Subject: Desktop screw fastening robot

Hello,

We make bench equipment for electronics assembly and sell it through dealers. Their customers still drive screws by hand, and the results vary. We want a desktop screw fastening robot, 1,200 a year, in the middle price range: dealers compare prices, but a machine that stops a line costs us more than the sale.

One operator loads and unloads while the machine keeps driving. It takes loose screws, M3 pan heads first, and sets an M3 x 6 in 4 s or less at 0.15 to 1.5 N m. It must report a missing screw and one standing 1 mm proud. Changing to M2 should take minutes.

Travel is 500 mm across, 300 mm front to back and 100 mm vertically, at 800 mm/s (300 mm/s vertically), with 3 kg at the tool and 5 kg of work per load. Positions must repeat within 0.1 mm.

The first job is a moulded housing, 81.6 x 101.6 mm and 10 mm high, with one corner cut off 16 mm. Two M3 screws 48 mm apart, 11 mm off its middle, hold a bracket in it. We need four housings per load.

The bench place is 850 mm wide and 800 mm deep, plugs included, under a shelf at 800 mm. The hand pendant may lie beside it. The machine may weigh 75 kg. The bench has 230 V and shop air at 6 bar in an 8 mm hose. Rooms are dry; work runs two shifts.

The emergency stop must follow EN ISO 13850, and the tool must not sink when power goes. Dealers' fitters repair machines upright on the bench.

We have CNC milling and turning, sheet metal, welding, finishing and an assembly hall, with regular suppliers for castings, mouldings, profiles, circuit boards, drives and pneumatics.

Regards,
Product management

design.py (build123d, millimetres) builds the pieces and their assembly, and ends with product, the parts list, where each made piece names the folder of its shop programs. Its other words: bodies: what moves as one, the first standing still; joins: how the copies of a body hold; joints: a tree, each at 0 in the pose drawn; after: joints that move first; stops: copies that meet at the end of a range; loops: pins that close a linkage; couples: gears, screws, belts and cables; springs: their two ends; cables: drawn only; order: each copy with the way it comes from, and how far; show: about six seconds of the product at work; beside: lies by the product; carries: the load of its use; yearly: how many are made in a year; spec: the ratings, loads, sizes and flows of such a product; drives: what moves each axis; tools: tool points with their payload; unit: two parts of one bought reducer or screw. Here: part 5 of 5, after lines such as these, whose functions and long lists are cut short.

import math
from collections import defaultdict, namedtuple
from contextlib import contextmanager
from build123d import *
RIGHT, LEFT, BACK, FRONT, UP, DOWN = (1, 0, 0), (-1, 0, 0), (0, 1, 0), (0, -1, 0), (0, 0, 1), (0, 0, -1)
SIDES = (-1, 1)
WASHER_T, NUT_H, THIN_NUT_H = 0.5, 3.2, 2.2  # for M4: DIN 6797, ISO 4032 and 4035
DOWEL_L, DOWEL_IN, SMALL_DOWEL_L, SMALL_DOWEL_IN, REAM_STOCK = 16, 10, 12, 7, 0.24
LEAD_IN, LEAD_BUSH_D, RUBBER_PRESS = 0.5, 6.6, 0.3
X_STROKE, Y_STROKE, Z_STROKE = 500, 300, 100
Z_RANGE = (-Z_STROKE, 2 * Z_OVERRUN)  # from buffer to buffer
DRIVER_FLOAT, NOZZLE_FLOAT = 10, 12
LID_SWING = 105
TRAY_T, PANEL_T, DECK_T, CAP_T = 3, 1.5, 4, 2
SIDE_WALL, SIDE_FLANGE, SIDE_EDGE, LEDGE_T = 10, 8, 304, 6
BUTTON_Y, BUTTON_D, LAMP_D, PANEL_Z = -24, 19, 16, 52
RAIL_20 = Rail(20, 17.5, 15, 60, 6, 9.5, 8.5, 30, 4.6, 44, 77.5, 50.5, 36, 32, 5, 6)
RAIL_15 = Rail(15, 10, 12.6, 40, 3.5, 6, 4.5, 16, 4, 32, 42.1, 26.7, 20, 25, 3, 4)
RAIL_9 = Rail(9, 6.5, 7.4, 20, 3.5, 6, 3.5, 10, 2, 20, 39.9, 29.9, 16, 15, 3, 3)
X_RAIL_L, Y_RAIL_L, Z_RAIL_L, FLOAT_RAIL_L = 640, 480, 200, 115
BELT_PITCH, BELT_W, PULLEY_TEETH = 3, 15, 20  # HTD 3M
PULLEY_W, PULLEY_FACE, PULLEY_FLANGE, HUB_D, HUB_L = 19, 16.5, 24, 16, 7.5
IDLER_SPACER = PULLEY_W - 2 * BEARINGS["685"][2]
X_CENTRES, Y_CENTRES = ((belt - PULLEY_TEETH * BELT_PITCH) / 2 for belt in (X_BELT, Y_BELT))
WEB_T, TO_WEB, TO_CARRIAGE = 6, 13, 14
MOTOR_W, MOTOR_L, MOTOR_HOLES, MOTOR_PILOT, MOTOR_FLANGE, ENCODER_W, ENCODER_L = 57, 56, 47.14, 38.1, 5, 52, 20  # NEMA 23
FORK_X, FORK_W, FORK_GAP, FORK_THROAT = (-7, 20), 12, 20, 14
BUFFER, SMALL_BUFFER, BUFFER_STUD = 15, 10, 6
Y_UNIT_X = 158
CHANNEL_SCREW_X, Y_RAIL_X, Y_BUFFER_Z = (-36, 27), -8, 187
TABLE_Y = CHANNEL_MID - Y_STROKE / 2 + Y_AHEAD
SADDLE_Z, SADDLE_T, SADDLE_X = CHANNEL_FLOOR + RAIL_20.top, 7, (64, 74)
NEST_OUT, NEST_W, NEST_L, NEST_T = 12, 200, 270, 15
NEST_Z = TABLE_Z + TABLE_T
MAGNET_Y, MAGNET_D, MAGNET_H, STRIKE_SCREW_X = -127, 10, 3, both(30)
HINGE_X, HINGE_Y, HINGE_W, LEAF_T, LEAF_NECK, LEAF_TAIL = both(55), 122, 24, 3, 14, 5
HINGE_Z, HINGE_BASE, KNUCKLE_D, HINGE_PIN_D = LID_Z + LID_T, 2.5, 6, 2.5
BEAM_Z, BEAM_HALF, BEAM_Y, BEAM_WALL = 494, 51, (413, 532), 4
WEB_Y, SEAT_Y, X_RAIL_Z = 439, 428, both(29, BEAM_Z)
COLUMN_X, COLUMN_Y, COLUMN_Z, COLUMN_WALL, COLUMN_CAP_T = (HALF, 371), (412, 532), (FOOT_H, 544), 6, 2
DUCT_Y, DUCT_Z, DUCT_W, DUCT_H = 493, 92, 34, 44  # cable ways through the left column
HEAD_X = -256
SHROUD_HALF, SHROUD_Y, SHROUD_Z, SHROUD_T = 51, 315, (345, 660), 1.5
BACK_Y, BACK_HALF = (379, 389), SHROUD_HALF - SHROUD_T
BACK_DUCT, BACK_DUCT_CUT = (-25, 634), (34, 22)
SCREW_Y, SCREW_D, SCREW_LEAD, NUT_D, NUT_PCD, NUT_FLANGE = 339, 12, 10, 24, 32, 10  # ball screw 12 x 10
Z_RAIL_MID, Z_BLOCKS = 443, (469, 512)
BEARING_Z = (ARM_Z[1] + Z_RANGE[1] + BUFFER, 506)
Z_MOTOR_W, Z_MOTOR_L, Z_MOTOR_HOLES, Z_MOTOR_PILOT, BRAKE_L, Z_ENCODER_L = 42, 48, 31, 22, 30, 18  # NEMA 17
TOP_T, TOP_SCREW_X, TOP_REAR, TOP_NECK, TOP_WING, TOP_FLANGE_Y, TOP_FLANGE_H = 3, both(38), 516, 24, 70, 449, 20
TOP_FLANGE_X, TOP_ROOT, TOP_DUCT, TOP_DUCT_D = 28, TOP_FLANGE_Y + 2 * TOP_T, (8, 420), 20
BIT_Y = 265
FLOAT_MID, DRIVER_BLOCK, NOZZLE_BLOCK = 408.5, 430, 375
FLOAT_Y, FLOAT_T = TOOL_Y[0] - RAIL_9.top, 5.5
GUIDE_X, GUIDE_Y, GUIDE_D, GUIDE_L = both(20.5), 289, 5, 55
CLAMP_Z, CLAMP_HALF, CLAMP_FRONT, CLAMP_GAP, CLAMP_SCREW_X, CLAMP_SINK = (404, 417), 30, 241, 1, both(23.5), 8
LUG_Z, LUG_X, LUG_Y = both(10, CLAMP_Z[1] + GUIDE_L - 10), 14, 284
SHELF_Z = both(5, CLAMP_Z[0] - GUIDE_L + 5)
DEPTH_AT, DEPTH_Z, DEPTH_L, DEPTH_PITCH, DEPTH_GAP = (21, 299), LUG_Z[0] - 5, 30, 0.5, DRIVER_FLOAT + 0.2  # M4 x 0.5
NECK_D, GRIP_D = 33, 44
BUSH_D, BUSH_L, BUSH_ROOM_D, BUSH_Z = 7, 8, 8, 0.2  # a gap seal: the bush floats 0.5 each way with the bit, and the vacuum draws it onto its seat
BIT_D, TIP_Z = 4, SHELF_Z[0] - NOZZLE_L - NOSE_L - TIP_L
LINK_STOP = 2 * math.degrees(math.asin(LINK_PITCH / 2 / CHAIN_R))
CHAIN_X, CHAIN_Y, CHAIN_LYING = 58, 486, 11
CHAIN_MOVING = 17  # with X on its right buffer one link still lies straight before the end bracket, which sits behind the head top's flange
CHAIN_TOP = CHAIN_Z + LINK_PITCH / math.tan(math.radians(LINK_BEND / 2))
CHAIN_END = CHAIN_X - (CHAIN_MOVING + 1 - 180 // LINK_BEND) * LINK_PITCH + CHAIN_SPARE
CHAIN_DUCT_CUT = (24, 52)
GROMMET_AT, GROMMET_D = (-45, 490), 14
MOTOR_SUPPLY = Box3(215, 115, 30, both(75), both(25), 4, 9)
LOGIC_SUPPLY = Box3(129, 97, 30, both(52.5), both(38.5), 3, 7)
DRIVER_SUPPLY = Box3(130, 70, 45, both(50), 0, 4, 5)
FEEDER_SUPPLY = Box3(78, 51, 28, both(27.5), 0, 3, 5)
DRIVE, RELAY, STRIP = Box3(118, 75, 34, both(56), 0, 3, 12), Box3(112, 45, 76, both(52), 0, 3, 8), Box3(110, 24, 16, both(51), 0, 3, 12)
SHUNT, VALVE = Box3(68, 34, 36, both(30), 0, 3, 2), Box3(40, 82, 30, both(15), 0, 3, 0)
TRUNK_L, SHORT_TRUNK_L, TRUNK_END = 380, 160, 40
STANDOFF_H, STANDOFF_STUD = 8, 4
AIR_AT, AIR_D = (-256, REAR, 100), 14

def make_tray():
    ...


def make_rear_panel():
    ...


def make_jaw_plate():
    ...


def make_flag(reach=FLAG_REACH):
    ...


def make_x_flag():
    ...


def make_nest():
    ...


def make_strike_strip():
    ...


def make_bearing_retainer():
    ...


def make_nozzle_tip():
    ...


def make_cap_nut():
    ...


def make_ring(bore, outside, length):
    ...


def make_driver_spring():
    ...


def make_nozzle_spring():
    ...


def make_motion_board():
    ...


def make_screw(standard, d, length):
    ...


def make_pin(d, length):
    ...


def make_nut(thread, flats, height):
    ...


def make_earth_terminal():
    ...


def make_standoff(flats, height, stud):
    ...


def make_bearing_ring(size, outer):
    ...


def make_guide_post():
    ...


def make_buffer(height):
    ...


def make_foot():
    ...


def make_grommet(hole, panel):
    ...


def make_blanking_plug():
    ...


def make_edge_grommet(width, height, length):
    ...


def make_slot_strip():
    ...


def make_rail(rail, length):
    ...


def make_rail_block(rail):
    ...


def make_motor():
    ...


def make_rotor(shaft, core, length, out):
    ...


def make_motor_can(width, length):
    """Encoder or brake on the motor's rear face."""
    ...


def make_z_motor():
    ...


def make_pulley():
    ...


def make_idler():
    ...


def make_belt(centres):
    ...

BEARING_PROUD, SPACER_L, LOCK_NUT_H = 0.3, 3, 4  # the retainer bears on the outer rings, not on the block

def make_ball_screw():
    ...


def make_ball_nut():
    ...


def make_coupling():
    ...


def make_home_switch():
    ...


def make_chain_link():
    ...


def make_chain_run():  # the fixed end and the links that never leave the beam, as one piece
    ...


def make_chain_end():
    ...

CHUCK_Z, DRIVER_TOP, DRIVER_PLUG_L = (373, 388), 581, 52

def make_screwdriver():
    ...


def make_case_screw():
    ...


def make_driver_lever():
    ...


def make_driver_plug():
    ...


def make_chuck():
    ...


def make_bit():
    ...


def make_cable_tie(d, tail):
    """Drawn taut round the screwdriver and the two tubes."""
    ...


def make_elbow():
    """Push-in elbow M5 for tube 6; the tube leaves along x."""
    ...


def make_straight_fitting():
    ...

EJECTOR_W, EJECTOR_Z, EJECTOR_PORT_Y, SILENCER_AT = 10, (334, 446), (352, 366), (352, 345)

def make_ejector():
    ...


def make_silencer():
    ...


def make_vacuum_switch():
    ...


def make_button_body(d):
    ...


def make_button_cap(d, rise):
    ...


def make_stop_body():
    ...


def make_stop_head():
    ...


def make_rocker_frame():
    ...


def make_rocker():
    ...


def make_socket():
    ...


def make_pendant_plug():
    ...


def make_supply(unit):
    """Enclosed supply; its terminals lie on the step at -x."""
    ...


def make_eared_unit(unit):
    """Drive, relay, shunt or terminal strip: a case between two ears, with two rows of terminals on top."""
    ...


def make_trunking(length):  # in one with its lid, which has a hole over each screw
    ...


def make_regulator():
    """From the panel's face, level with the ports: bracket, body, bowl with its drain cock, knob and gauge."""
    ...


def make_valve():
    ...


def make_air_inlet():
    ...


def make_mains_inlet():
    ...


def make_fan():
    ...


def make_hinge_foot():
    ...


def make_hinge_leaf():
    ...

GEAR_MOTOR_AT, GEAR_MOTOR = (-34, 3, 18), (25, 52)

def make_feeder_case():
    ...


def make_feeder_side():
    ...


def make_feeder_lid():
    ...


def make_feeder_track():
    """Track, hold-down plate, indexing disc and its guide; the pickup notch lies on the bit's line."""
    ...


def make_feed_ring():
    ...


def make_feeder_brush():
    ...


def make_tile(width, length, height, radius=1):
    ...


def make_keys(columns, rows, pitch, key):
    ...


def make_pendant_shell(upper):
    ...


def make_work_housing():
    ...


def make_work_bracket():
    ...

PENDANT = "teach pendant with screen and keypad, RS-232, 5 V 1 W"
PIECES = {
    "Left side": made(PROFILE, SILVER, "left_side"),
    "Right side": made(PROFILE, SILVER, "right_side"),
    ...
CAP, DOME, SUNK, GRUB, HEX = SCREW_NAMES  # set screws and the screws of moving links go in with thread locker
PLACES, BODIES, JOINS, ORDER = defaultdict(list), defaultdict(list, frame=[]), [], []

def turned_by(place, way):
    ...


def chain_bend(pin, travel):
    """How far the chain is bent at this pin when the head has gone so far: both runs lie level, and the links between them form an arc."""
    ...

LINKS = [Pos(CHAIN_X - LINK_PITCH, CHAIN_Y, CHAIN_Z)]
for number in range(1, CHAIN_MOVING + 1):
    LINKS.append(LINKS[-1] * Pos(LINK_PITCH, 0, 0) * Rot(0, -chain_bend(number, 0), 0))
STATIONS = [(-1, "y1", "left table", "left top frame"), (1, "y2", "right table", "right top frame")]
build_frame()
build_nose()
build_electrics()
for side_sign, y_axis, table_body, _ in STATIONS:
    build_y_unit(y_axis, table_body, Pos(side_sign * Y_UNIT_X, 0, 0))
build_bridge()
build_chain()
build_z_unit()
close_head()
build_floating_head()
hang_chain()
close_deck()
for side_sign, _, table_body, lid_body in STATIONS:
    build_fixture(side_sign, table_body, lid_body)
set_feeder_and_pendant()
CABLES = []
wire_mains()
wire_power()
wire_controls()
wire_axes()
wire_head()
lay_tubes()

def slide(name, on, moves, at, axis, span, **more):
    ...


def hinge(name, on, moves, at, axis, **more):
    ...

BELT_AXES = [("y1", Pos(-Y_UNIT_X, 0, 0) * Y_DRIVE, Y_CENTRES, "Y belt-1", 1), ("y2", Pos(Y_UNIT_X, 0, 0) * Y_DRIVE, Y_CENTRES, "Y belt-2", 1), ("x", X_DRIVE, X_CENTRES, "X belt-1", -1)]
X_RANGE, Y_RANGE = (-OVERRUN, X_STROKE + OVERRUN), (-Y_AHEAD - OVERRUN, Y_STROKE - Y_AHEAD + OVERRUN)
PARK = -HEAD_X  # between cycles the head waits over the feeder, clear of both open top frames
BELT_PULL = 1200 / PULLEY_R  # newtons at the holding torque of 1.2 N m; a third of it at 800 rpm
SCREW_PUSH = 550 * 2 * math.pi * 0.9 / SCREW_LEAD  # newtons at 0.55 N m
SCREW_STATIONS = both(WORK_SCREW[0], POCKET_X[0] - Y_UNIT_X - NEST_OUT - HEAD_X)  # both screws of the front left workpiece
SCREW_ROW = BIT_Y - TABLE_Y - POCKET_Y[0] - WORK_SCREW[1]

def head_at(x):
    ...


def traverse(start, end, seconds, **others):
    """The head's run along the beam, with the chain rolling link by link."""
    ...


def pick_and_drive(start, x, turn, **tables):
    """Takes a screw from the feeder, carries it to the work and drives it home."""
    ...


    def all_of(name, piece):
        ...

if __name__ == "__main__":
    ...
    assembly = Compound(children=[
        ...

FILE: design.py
        *all_of("Jaw plate", make_jaw_plate()),  # Jaw plate
        *all_of("Flag", make_flag()),  # Flag
        *all_of("Bearing retainer", make_bearing_retainer()),  # Bearing retainer
        *all_of("Nozzle tip", make_nozzle_tip()),  # Nozzle tip
        *all_of("Cap nut", make_cap_nut()),  # Cap nut
        *all_of("Tray", make_tray()),  # Tray
        *all_of("Rear panel", make_rear_panel()),  # Rear panel
        *all_of("Strike strip", make_strike_strip()),  # Strike strip
        *all_of("Nest", make_nest()),  # Nest
        *all_of("Driver spring", make_driver_spring()),  # Driver spring
        *all_of("Nozzle spring", make_nozzle_spring()),  # Nozzle spring
        *all_of("Motion board", make_motion_board()),  # Motion board
        *all_of("X flag", make_x_flag()),  # X flag
        *all_of("X rail", make_rail(RAIL_15, X_RAIL_L)),  # X rail
        *all_of("Y rail", make_rail(RAIL_20, Y_RAIL_L)),  # Y rail
        *all_of("Z rail", make_rail(RAIL_15, Z_RAIL_L)),  # Z rail
        *all_of("Float rail", make_rail(RAIL_9, FLOAT_RAIL_L)),  # Float rail
        *all_of("Guide block", make_rail_block(RAIL_15)),  # Guide block
        *all_of("Y block", make_rail_block(RAIL_20)),  # Y block
        *all_of("Float block", make_rail_block(RAIL_9)),  # Float block
        *all_of("Motor", make_motor()),  # Motor
        *all_of("Rotor", make_rotor(8, 32, MOTOR_L, 21)),  # Rotor
        *all_of("Encoder", make_motor_can(ENCODER_W, ENCODER_L)),  # Encoder
        *all_of("Z motor", make_z_motor()),  # Z motor
        *all_of("Z rotor", make_rotor(5, 22, Z_MOTOR_L, 24)),  # Z rotor
        *all_of("Z brake", make_motor_can(Z_MOTOR_W, BRAKE_L)),  # Z brake
        *all_of("Z encoder", make_motor_can(Z_MOTOR_W, Z_ENCODER_L)),  # Z encoder
        *all_of("Pulley", make_pulley()),  # Pulley
        *all_of("Idler", make_idler()),  # Idler
        *all_of("X belt", make_belt(X_CENTRES)),  # X belt
        *all_of("Y belt", make_belt(Y_CENTRES)),  # Y belt
        *all_of("Ball screw", make_ball_screw()),  # Ball screw
        *all_of("Ball nut", make_ball_nut()),  # Ball nut
        *all_of("Coupling", make_coupling()),  # Coupling
        *all_of("Bearing 685 inner ring", make_bearing_ring("685", False)),  # Bearing 685 inner ring
        *all_of("Bearing 685 outer ring", make_bearing_ring("685", True)),  # Bearing 685 outer ring
        *all_of("Bearing 688 inner ring", make_bearing_ring("688", False)),  # Bearing 688 inner ring
        *all_of("Bearing 688 outer ring", make_bearing_ring("688", True)),  # Bearing 688 outer ring
        *all_of("Bearing 608 inner ring", make_bearing_ring("608", False)),  # Bearing 608 inner ring
        *all_of("Bearing 608 outer ring", make_bearing_ring("608", True)),  # Bearing 608 outer ring
        *all_of("Bearing spacer", make_ring(8.1, 11, SPACER_L)),  # Bearing spacer
        *all_of("Lock nut", make_nut(8, 13, LOCK_NUT_H)),  # Lock nut
        *all_of("Shim", make_ring(5.05, 6.8, (FORK_GAP - PULLEY_W) / 2)),  # Shim
        *all_of("Idler spacer", make_ring(5.05, 6.8, IDLER_SPACER)),  # Idler spacer
        *all_of("Idler pin", make_pin(5, 2 * TO_WEB)),  # Idler pin
        *all_of("Dowel", make_pin(5, DOWEL_L)),  # Dowel
        *all_of("Small dowel", make_pin(3, SMALL_DOWEL_L)),  # Small dowel
        *all_of("Magnet", make_pin(MAGNET_D, MAGNET_H)),  # Magnet
        *all_of("Buffer", make_buffer(BUFFER)),  # Buffer
        *all_of("Small buffer", make_buffer(SMALL_BUFFER)),  # Small buffer
        *all_of("Foot", make_foot()),  # Foot
        *all_of("Slot strip", make_slot_strip()),  # Slot strip
        *all_of("Head grommet", make_grommet(TOP_DUCT_D, TOP_T)),  # Head grommet
        *all_of("Deck grommet", make_grommet(GROMMET_D, DECK_T)),  # Deck grommet
        *all_of("Duct grommet", make_edge_grommet(DUCT_W, DUCT_H, SIDE_WALL + COLUMN_WALL)),  # Duct grommet
        *all_of("Back grommet", make_edge_grommet(*BACK_DUCT_CUT, BACK_Y[1] - BACK_Y[0])),  # Back grommet
        *all_of("Beam grommet", make_edge_grommet(*CHAIN_DUCT_CUT, BEAM_WALL)),  # Beam grommet
        *all_of("Lead bush", make_ring(4.2, LEAD_BUSH_D + RUBBER_PRESS, WEB_T)),  # Lead bush
        *all_of("Blanking plug", make_blanking_plug()),  # Blanking plug
        *all_of("Home switch", make_home_switch()),  # Home switch
        *all_of("Chain run", make_chain_run()),  # Chain run
        *all_of("Chain link", make_chain_link()),  # Chain link
        *all_of("Chain end", make_chain_end()),  # Chain end
        *all_of("Screwdriver", make_screwdriver()),  # Screwdriver
        *all_of("Chuck", make_chuck()),  # Chuck
        *all_of("Screwdriver lever", make_driver_lever()),  # Screwdriver lever
        *all_of("Screwdriver plug", make_driver_plug()),  # Screwdriver plug
        *all_of("Screwdriver case screw", make_case_screw()),  # Screwdriver case screw
        *all_of("Bit", make_bit()),  # Bit
        *all_of("Bit bush", make_ring(BIT_D + 0.04, BUSH_D, BUSH_L)),  # Bit bush
        *all_of("Guide post", make_guide_post()),  # Guide post
        *all_of("Depth sensor", make_pin(4, DEPTH_L)),  # Depth sensor
        *all_of("Sensor nut", make_nut(4, 7, 2)),  # Sensor nut
        *all_of("Thin nut M4", make_nut(4, 7, THIN_NUT_H)),  # Thin nut M4
        *all_of("Upper cable tie", make_cable_tie(GRIP_D, 6)),  # Upper cable tie
        *all_of("Lower cable tie", make_cable_tie(NECK_D, 44)),  # Lower cable tie
        *all_of("Elbow", make_elbow()),  # Elbow
        *all_of("Straight fitting", make_straight_fitting()),  # Straight fitting
        *all_of("Ejector", make_ejector()),  # Ejector
        *all_of("Silencer", make_silencer()),  # Silencer
        *all_of("Vacuum switch", make_vacuum_switch()),  # Vacuum switch
        *all_of("Filter regulator", make_regulator()),  # Filter regulator
        *all_of("Solenoid valve", make_valve()),  # Solenoid valve
        *all_of("Air inlet", make_air_inlet()),  # Air inlet
        *all_of("Air inlet nut", make_nut(AIR_D, 17, 4)),  # Air inlet nut
        *all_of("Start button", make_button_body(BUTTON_D)),  # Start button
        *all_of("Start button cap", make_button_cap(BUTTON_D, 2)),  # Start button cap
        *all_of("Push button", make_button_body(BUTTON_D)),  # Push button
        *all_of("Push button cap", make_button_cap(BUTTON_D, 2)),  # Push button cap
        *all_of("Alarm lamp", make_button_body(LAMP_D)),  # Alarm lamp
        *all_of("Alarm lamp lens", make_button_cap(LAMP_D, 4)),  # Alarm lamp lens
        *all_of("Emergency stop", make_stop_body()),  # Emergency stop
        *all_of("Emergency stop head", make_stop_head()),  # Emergency stop head
        *all_of("Panel nut M19", make_nut(BUTTON_D, 22, 3)),  # Panel nut M19
        *all_of("Panel nut M16", make_nut(LAMP_D, 19, 3)),  # Panel nut M16
        *all_of("Mains switch", make_rocker_frame()),  # Mains switch
        *all_of("Mains switch rocker", make_rocker()),  # Mains switch rocker
        *all_of("Pendant socket", make_socket()),  # Pendant socket
        *all_of("Jack post", make_standoff(4.75, 5, 5)),  # Jack post
        *all_of("Pendant plug", make_pendant_plug()),  # Pendant plug
        *all_of("Motor supply", make_supply(MOTOR_SUPPLY)),  # Motor supply
        *all_of("Logic supply", make_supply(LOGIC_SUPPLY)),  # Logic supply
        *all_of("Screwdriver supply", make_supply(DRIVER_SUPPLY)),  # Screwdriver supply
        *all_of("Feeder supply", make_supply(FEEDER_SUPPLY)),  # Feeder supply
        *all_of("Motor drive", make_eared_unit(DRIVE)),  # Motor drive
        *all_of("Stop relay", make_eared_unit(RELAY)),  # Stop relay
        *all_of("Braking shunt", make_eared_unit(SHUNT)),  # Braking shunt
        *all_of("Trunking", make_trunking(TRUNK_L)),  # Trunking
        *all_of("Short trunking", make_trunking(SHORT_TRUNK_L)),  # Short trunking
        *all_of("Terminal strip", make_eared_unit(STRIP)),  # Terminal strip
        *all_of("Standoff", make_standoff(5.5, STANDOFF_H, STANDOFF_STUD)),  # Standoff
        *all_of("Earth terminal", make_earth_terminal()),  # Earth terminal
        *all_of("Nut M3", make_nut(3, 5.5, 2.4)),  # Nut M3
        *all_of("Washer M3", make_ring(3.2, 7, WASHER_T)),  # Washer M3
        *all_of("Nut M4", make_nut(4, 7, NUT_H)),  # Nut M4
        *all_of("Toothed washer", make_ring(4.3, 8, WASHER_T)),  # Toothed washer
        *all_of("Fan", make_fan()),  # Fan
        *all_of("Mains inlet", make_mains_inlet()),  # Mains inlet
        *all_of("Hinge foot", make_hinge_foot()),  # Hinge foot
        *all_of("Hinge leaf", make_hinge_leaf()),  # Hinge leaf
        *all_of("Feeder case", make_feeder_case()),  # Feeder case
        *all_of("Feeder left side", make_feeder_side()),  # Feeder left side
        *all_of("Feeder right side", make_feeder_side()),  # Feeder right side
        *all_of("Feeder lid", make_feeder_lid()),  # Feeder lid
        *all_of("Feeder track", make_feeder_track()),  # Feeder track
        *all_of("Feed ring", make_feed_ring()),  # Feed ring
        *all_of("Feeder brush", make_feeder_brush()),  # Feeder brush
        *all_of("Feeder gear motor", make_pin(*GEAR_MOTOR)),  # Feeder gear motor
        *all_of("Feeder vibrator", make_pin(30, 54)),  # Feeder vibrator
        *all_of("Feeder emitter", make_tile(10, 12, 8)),  # Feeder emitter
        *all_of("Feeder receiver", make_tile(10, 12, 8)),  # Feeder receiver
        *all_of("Feeder counter", make_tile(47, 35, 0.6, 2)),  # Feeder counter
        *all_of("Feeder display", make_keys(4, 1, (8, 0), (6.5, 13))),  # Feeder display
        *all_of("Feeder keys", make_keys(4, 1, (9.5, 0), (6, 6))),  # Feeder keys
        *all_of("Pendant base", make_pendant_shell(False)),  # Pendant base
        *all_of("Pendant top", make_pendant_shell(True)),  # Pendant top
        *all_of("Pendant bezel", make_tile(76, 56, 0.6, 2)),  # Pendant bezel
        *all_of("Pendant screen", make_tile(68, 40, 0.4)),  # Pendant screen
        *all_of("Pendant foil", make_tile(70, 104, 0.4, 3)),  # Pendant foil
        *all_of("Pendant number keys", make_keys(6, 4, (10.6, 11.5), (9, 9.5))),  # Pendant number keys
        *all_of("Pendant jog keys", make_keys(4, 2, (16, 17), (13.5, 13))),  # Pendant jog keys
        *all_of("Pendant mode keys", make_keys(3, 1, (16, 0), (13.5, 12))),  # Pendant mode keys
        *all_of("Pendant stop key", make_tile(13.5, 12, 1, 1.5)),  # Pendant stop key
        *all_of("Work housing", make_work_housing()),  # Work housing
        *all_of("Work bracket", make_work_bracket()),  # Work bracket
        *all_of("Cap screw M3x8", make_screw(CAP, 3, 8)),  # Cap screw M3x8
        *all_of("Cap screw M3x10", make_screw(CAP, 3, 10)),  # Cap screw M3x10
        *all_of("Cap screw M3x12", make_screw(CAP, 3, 12)),  # Cap screw M3x12
        *all_of("Cap screw M3x30", make_screw(CAP, 3, 30)),  # Cap screw M3x30
        *all_of("Cap screw M4x8", make_screw(CAP, 4, 8)),  # Cap screw M4x8
        *all_of("Cap screw M4x10", make_screw(CAP, 4, 10)),  # Cap screw M4x10
        *all_of("Cap screw M4x12", make_screw(CAP, 4, 12)),  # Cap screw M4x12
        *all_of("Cap screw M4x16", make_screw(CAP, 4, 16)),  # Cap screw M4x16
        *all_of("Cap screw M4x20", make_screw(CAP, 4, 20)),  # Cap screw M4x20
        *all_of("Cap screw M4x25", make_screw(CAP, 4, 25)),  # Cap screw M4x25
        *all_of("Cap screw M4x30", make_screw(CAP, 4, 30)),  # Cap screw M4x30
        *all_of("Cap screw M4x35", make_screw(CAP, 4, 35)),  # Cap screw M4x35
        *all_of("Cap screw M4x40", make_screw(CAP, 4, 40)),  # Cap screw M4x40
        *all_of("Cap screw M5x12", make_screw(CAP, 5, 12)),  # Cap screw M5x12
        *all_of("Cap screw M5x16", make_screw(CAP, 5, 16)),  # Cap screw M5x16
        *all_of("Cap screw M5x25", make_screw(CAP, 5, 25)),  # Cap screw M5x25
        *all_of("Cap screw M6x16", make_screw(CAP, 6, 16)),  # Cap screw M6x16
        *all_of("Cap screw M8x16", make_screw(CAP, 8, 16)),  # Cap screw M8x16
        *all_of("Cap screw M8x20", make_screw(CAP, 8, 20)),  # Cap screw M8x20
        *all_of("Button screw M3x5", make_screw(DOME, 3, 5)),  # Button screw M3x5
        *all_of("Button screw M3x6", make_screw(DOME, 3, 6)),  # Button screw M3x6
        *all_of("Button screw M3x8", make_screw(DOME, 3, 8)),  # Button screw M3x8
        *all_of("Button screw M3x10", make_screw(DOME, 3, 10)),  # Button screw M3x10
        *all_of("Button screw M3x25", make_screw(DOME, 3, 25)),  # Button screw M3x25
        *all_of("Button screw M4x6", make_screw(DOME, 4, 6)),  # Button screw M4x6
        *all_of("Button screw M4x8", make_screw(DOME, 4, 8)),  # Button screw M4x8
        *all_of("Button screw M4x10", make_screw(DOME, 4, 10)),  # Button screw M4x10
        *all_of("Button screw M4x12", make_screw(DOME, 4, 12)),  # Button screw M4x12
        *all_of("Button screw M4x20", make_screw(DOME, 4, 20)),  # Button screw M4x20
        *all_of("Button screw M5x16", make_screw(DOME, 5, 16)),  # Button screw M5x16
        *all_of("Set screw M4x4", make_screw(GRUB, 4, 4)),  # Set screw M4x4
        *all_of("Set screw M4x6", make_screw(GRUB, 4, 6)),  # Set screw M4x6
        *all_of("Hexagon screw M4x16", make_screw(HEX, 4, 16)),  # Hexagon screw M4x16
        *all_of("Hexagon screw M4x25", make_screw(HEX, 4, 25)),  # Hexagon screw M4x25
        *all_of("Countersunk screw M3x10", make_screw(SUNK, 3, 10)),  # Countersunk screw M3x10
        *all_of("Countersunk screw M4x8", make_screw(SUNK, 4, 8)),  # Countersunk screw M4x8
        *all_of("Countersunk screw M4x10", make_screw(SUNK, 4, 10)),  # Countersunk screw M4x10
        *all_of("Countersunk screw M4x16", make_screw(SUNK, 4, 16)),  # Countersunk screw M4x16
        *all_of("Countersunk screw M4x20", make_screw(SUNK, 4, 20)),  # Countersunk screw M4x20
        *all_of("Countersunk screw M4x25", make_screw(SUNK, 4, 25)),  # Countersunk screw M4x25
        *all_of("Countersunk screw M6x20", make_screw(SUNK, 6, 20)),  # Countersunk screw M6x20
    ])

product = {
    "name": "Desktop four-axis screw fastening robot",
    "yearly": 1200,
    "pieces": PIECES,
    "bodies": dict(BODIES),
    "joins": JOINS,

    "joints": [
        slide("x", "frame", "head", (HEAD_X, SEAT_Y, BEAM_Z), RIGHT, X_RANGE),
        # The lowest third of Z lies below the fixtures' tops, so the left table runs back first.
        slide("z", "head", "z slide", (HEAD_X, BACK_Y[0], sum(Z_BLOCKS) / 2), UP, Z_RANGE, after={"y1": Y_RANGE[1]}),
        *(slide(axis, "frame", table, (s * Y_UNIT_X + Y_RAIL_X, TABLE_Y, SADDLE_Z), BACK, Y_RANGE) for s, axis, table, _ in STATIONS),
        slide("driver float", "z slide", "driver", (HEAD_X, FLOAT_Y, DRIVER_BLOCK), UP, (0, DRIVER_FLOAT)),
        slide("nozzle float", "driver", "nozzle", (HEAD_X, FLOAT_Y, NOZZLE_BLOCK), UP, (0, NOZZLE_FLOAT)),
        hinge("spindle", "driver", "spindle", (HEAD_X, BIT_Y, CHUCK_Z[1]), DOWN),
        hinge("z rotor", "head", "z rotor", (HEAD_X, SCREW_Y, BEARING_Z[1]), UP),
        *(hinge(f"{axis} {wheel}", "frame", f"{axis} {wheel}", (on * Pos(x, 0, 0)).position, turned_by(on, UP))
          for axis, on, centres, _, _ in BELT_AXES for wheel, x in (("rotor", 0), ("idler", centres))),
        *(hinge(lid, table, lid, (s * (Y_UNIT_X + NEST_OUT), TABLE_Y + HINGE_Y, HINGE_Z), LEFT, range=[0, LID_SWING], holds_by="hand", **({"after": head_at(PARK)} if s < 0 else {}))
          for s, _, table, lid in STATIONS),
        *(hinge(f"chain pin {k}", f"chain link {k - 1}" if k > 1 else "frame", f"chain link {k}", LINKS[k].position, FRONT,
                range=[-chain_bend(k, 0) - 3 * (k == CHAIN_MOVING), round(LINK_STOP - chain_bend(k, 0), 3)], limp=True) for k in range(1, CHAIN_MOVING + 1)),
    ],
    "loops": [{"between": [f"chain link {CHAIN_MOVING}", "head"], "at": [CHAIN_END, CHAIN_Y, CHAIN_TOP], "axis": list(FRONT)}],
    "stops": [
        {"joint": "x", "at": X_RANGE[0], "between": ["X carriage-1", "Buffer-5"]},
        {"joint": "x", "at": X_RANGE[1], "between": ["X carriage-1", "Buffer-6"]},
        *({"joint": f"y{n}", "at": at, "between": [f"Saddle-{n}", f"Buffer-{2 * n - 1 + end}"]} for n in (1, 2) for end, at in enumerate(Y_RANGE)),
        {"joint": "z", "at": Z_RANGE[1], "between": ["Nut bracket-1", "Buffer-7"]},
        {"joint": "z", "at": Z_RANGE[0], "between": ["Nut bracket-1", "Small buffer-1"]},
        {"joint": "driver float", "at": 0, "between": ["Guide post-2", "Spring lug-1"]},
        {"joint": "driver float", "at": DRIVER_FLOAT, "between": ["Driver holder-1", "Spring lug-1"]},
        {"joint": "nozzle float", "at": 0, "between": ["Nozzle bracket-1", "Guide post-3"]},
        {"joint": "nozzle float", "at": NOZZLE_FLOAT, "between": ["Nozzle bracket-1", "Driver holder-1"]},
        *({"joint": lid, "at": LID_SWING, "between": [f"Hinge leaf-{s + 2}", f"Hinge foot-{s + 2}"]} for s, _, _, lid in STATIONS),
    ],
    "couples": [
        {"follows": "z rotor", "drive": "z", "ratio": -360 / SCREW_LEAD, "between": ["Ball screw-1", "Ball nut-1"], "unit": True},
        *(couple for n, (axis, _, _, belt, sign) in enumerate(BELT_AXES, 1) for couple in (
            {"follows": f"{axis} rotor", "drive": axis, "ratio": sign * 360 / (PULLEY_TEETH * BELT_PITCH), "between": [f"Pulley-{n}", f"Belt jaw-{n}"], "belt": belt},
            {"follows": f"{axis} idler", "drive": f"{axis} rotor", "between": [f"Idler-{n}", f"Pulley-{n}"], "belt": belt})),
    ],
    "springs": [
        *({"copy": f"Driver spring-{n}", "from": ["driver", [HEAD_X + x, GUIDE_Y, CLAMP_Z[1]]], "to": ["z slide", [HEAD_X + x, GUIDE_Y, LUG_Z[0]]]} for n, x in enumerate(GUIDE_X, 1)),
        *({"copy": f"Nozzle spring-{n}", "from": ["nozzle", [HEAD_X + x, GUIDE_Y, SHELF_Z[1]]], "to": ["driver", [HEAD_X + x, GUIDE_Y, CLAMP_Z[0]]]} for n, x in enumerate(GUIDE_X, 1)),
    ],
    "drives": [
        *({"joint": axis, "by": [f"Motor-{n}", f"Rotor-{n}"], "rated": round(BELT_PULL / 3), "peak": int(BELT_PULL), "speed": 800} for n, (axis, *_) in enumerate(BELT_AXES, 1)),
        {"joint": "z", "by": ["Z motor-1", "Z rotor-1"], "rated": int(SCREW_PUSH / 3), "peak": int(SCREW_PUSH), "speed": 300, "brake": True},
        {"joint": "spindle", "by": ["Screwdriver-1", "Chuck-1"], "rated": 0.5, "peak": 1.5, "speed": 6000},
    ],
    "tools": [
        {"on": "Tool plate-1", "at": [HEAD_X, BIT_Y, TIP_Z], "payload_kg": 3},
        *({"on": f"Table-{n}", "at": [s * Y_UNIT_X, TABLE_Y, NEST_Z], "payload_kg": 5} for n, s in enumerate(SIDES, 1)),
    ],
    "carries": [{"on": ["Nest-1"], "newtons": 90}, {"on": ["Nest-2"], "newtons": 90}],  # 5 kg, and 40 N for the bit
    # Rails
    #   230 V: inlet with fuse 6.3 A, two-pole rocker, terminal strip 1, four supplies. Its cores lie in trunking of their own; tabs take insulated, locking receptacles.
    #   Earth: from the inlet to a stud of its own in the tray, and from there to the rear panel, both sides, the nose and each supply.
    #     The 0 V of 36 V and 24 V is earthed at the supply; that of 30 V and 15 V through their signal leads to the board.
    #   36 V 9.7 A: motor supply, whose live core passes the stop relay; terminal strip 2, four drives (5 A peak; motors 3 x 2.8 A and 2 A), cores of 1 mm2.
    #     The braking shunt on the strip holds the rail under 40 V when the axes slow down.
    #   30 V 2.5 A: screwdriver supply, whose live core also passes the stop relay; its cable runs through the chain.
    #   24 V 4.5 A: logic supply, motion board (which makes 5 V and 3.3 V); about 0.7 A are drawn.
    #   15 V 1.7 A: feeder supply, feeder, through the deck's grommet.
    # Loads, each on a keyed socket of the motion board that has its name
    #   X, Y1, Y2, Z: step, direction, enable and alarm to the drive; from the drive a motor cable of 4 x 0.5 mm2 and an encoder cable.
    #   Outputs: Z brake, solenoid valve, alarm lamp, the start buttons' rings, screwdriver start. The fan is always on.
    #   Inputs by optocoupler: four home switches, vacuum switch, depth sensor, feeder ready, torque reached, four buttons, drive alarm, and an open and a closed contact of the stop relay.
    #   Both contacts of the emergency stop, and Reset, go straight to the stop relay. It cuts the supplies of drives and screwdriver and the brake's feed,
    #     each by two contacts in series, checks these, and closes again only when Reset is pressed and let go.
    #   Pendant: RS-232 and 5 V.
    #   Plugs: Micro-Fit 3.0 for the brake alone, JST VH for the supply alone, JST PH for bare contacts and the pendant, JST XH for the rest.
    # Air at 5 bar: filter regulator on the rear panel, inlet, valve, chain, ejector. Vacuum: ejector, manifold, nozzle; a second tube from the nozzle to the vacuum switch.
    "cables": CABLES,
    "order": ORDER,
    "beside": [name for name in BODIES["frame"] if PIECES[name.rpartition("-")[0]].get("bought") == PENDANT],
    "show": [*pick_and_drive(0, SCREW_STATIONS[0], 2520, y1=(0, SCREW_ROW)), *pick_and_drive(*SCREW_STATIONS, 5040, y2=(0, SCREW_ROW)),
             *traverse(SCREW_STATIONS[1], X_STROKE, 0.7, y1=(SCREW_ROW, 0)), *traverse(X_STROKE, PARK, 0.4), {"move": {"left top frame": LID_SWING}, "seconds": 0.7}],
    "spec": {"size": [746, None, None], "grams": 65000, "volts": 230, "watts": 500,
             "flows": [{"of": "air", "bar": -0.8, "in": [HEAD_X, BIT_Y, TIP_Z + 1], "out": [HEAD_X + SHROUD_HALF + EJECTOR_W / 2, EJECTOR_PORT_Y[0], EJECTOR_Z[1] - 8]}]},
}
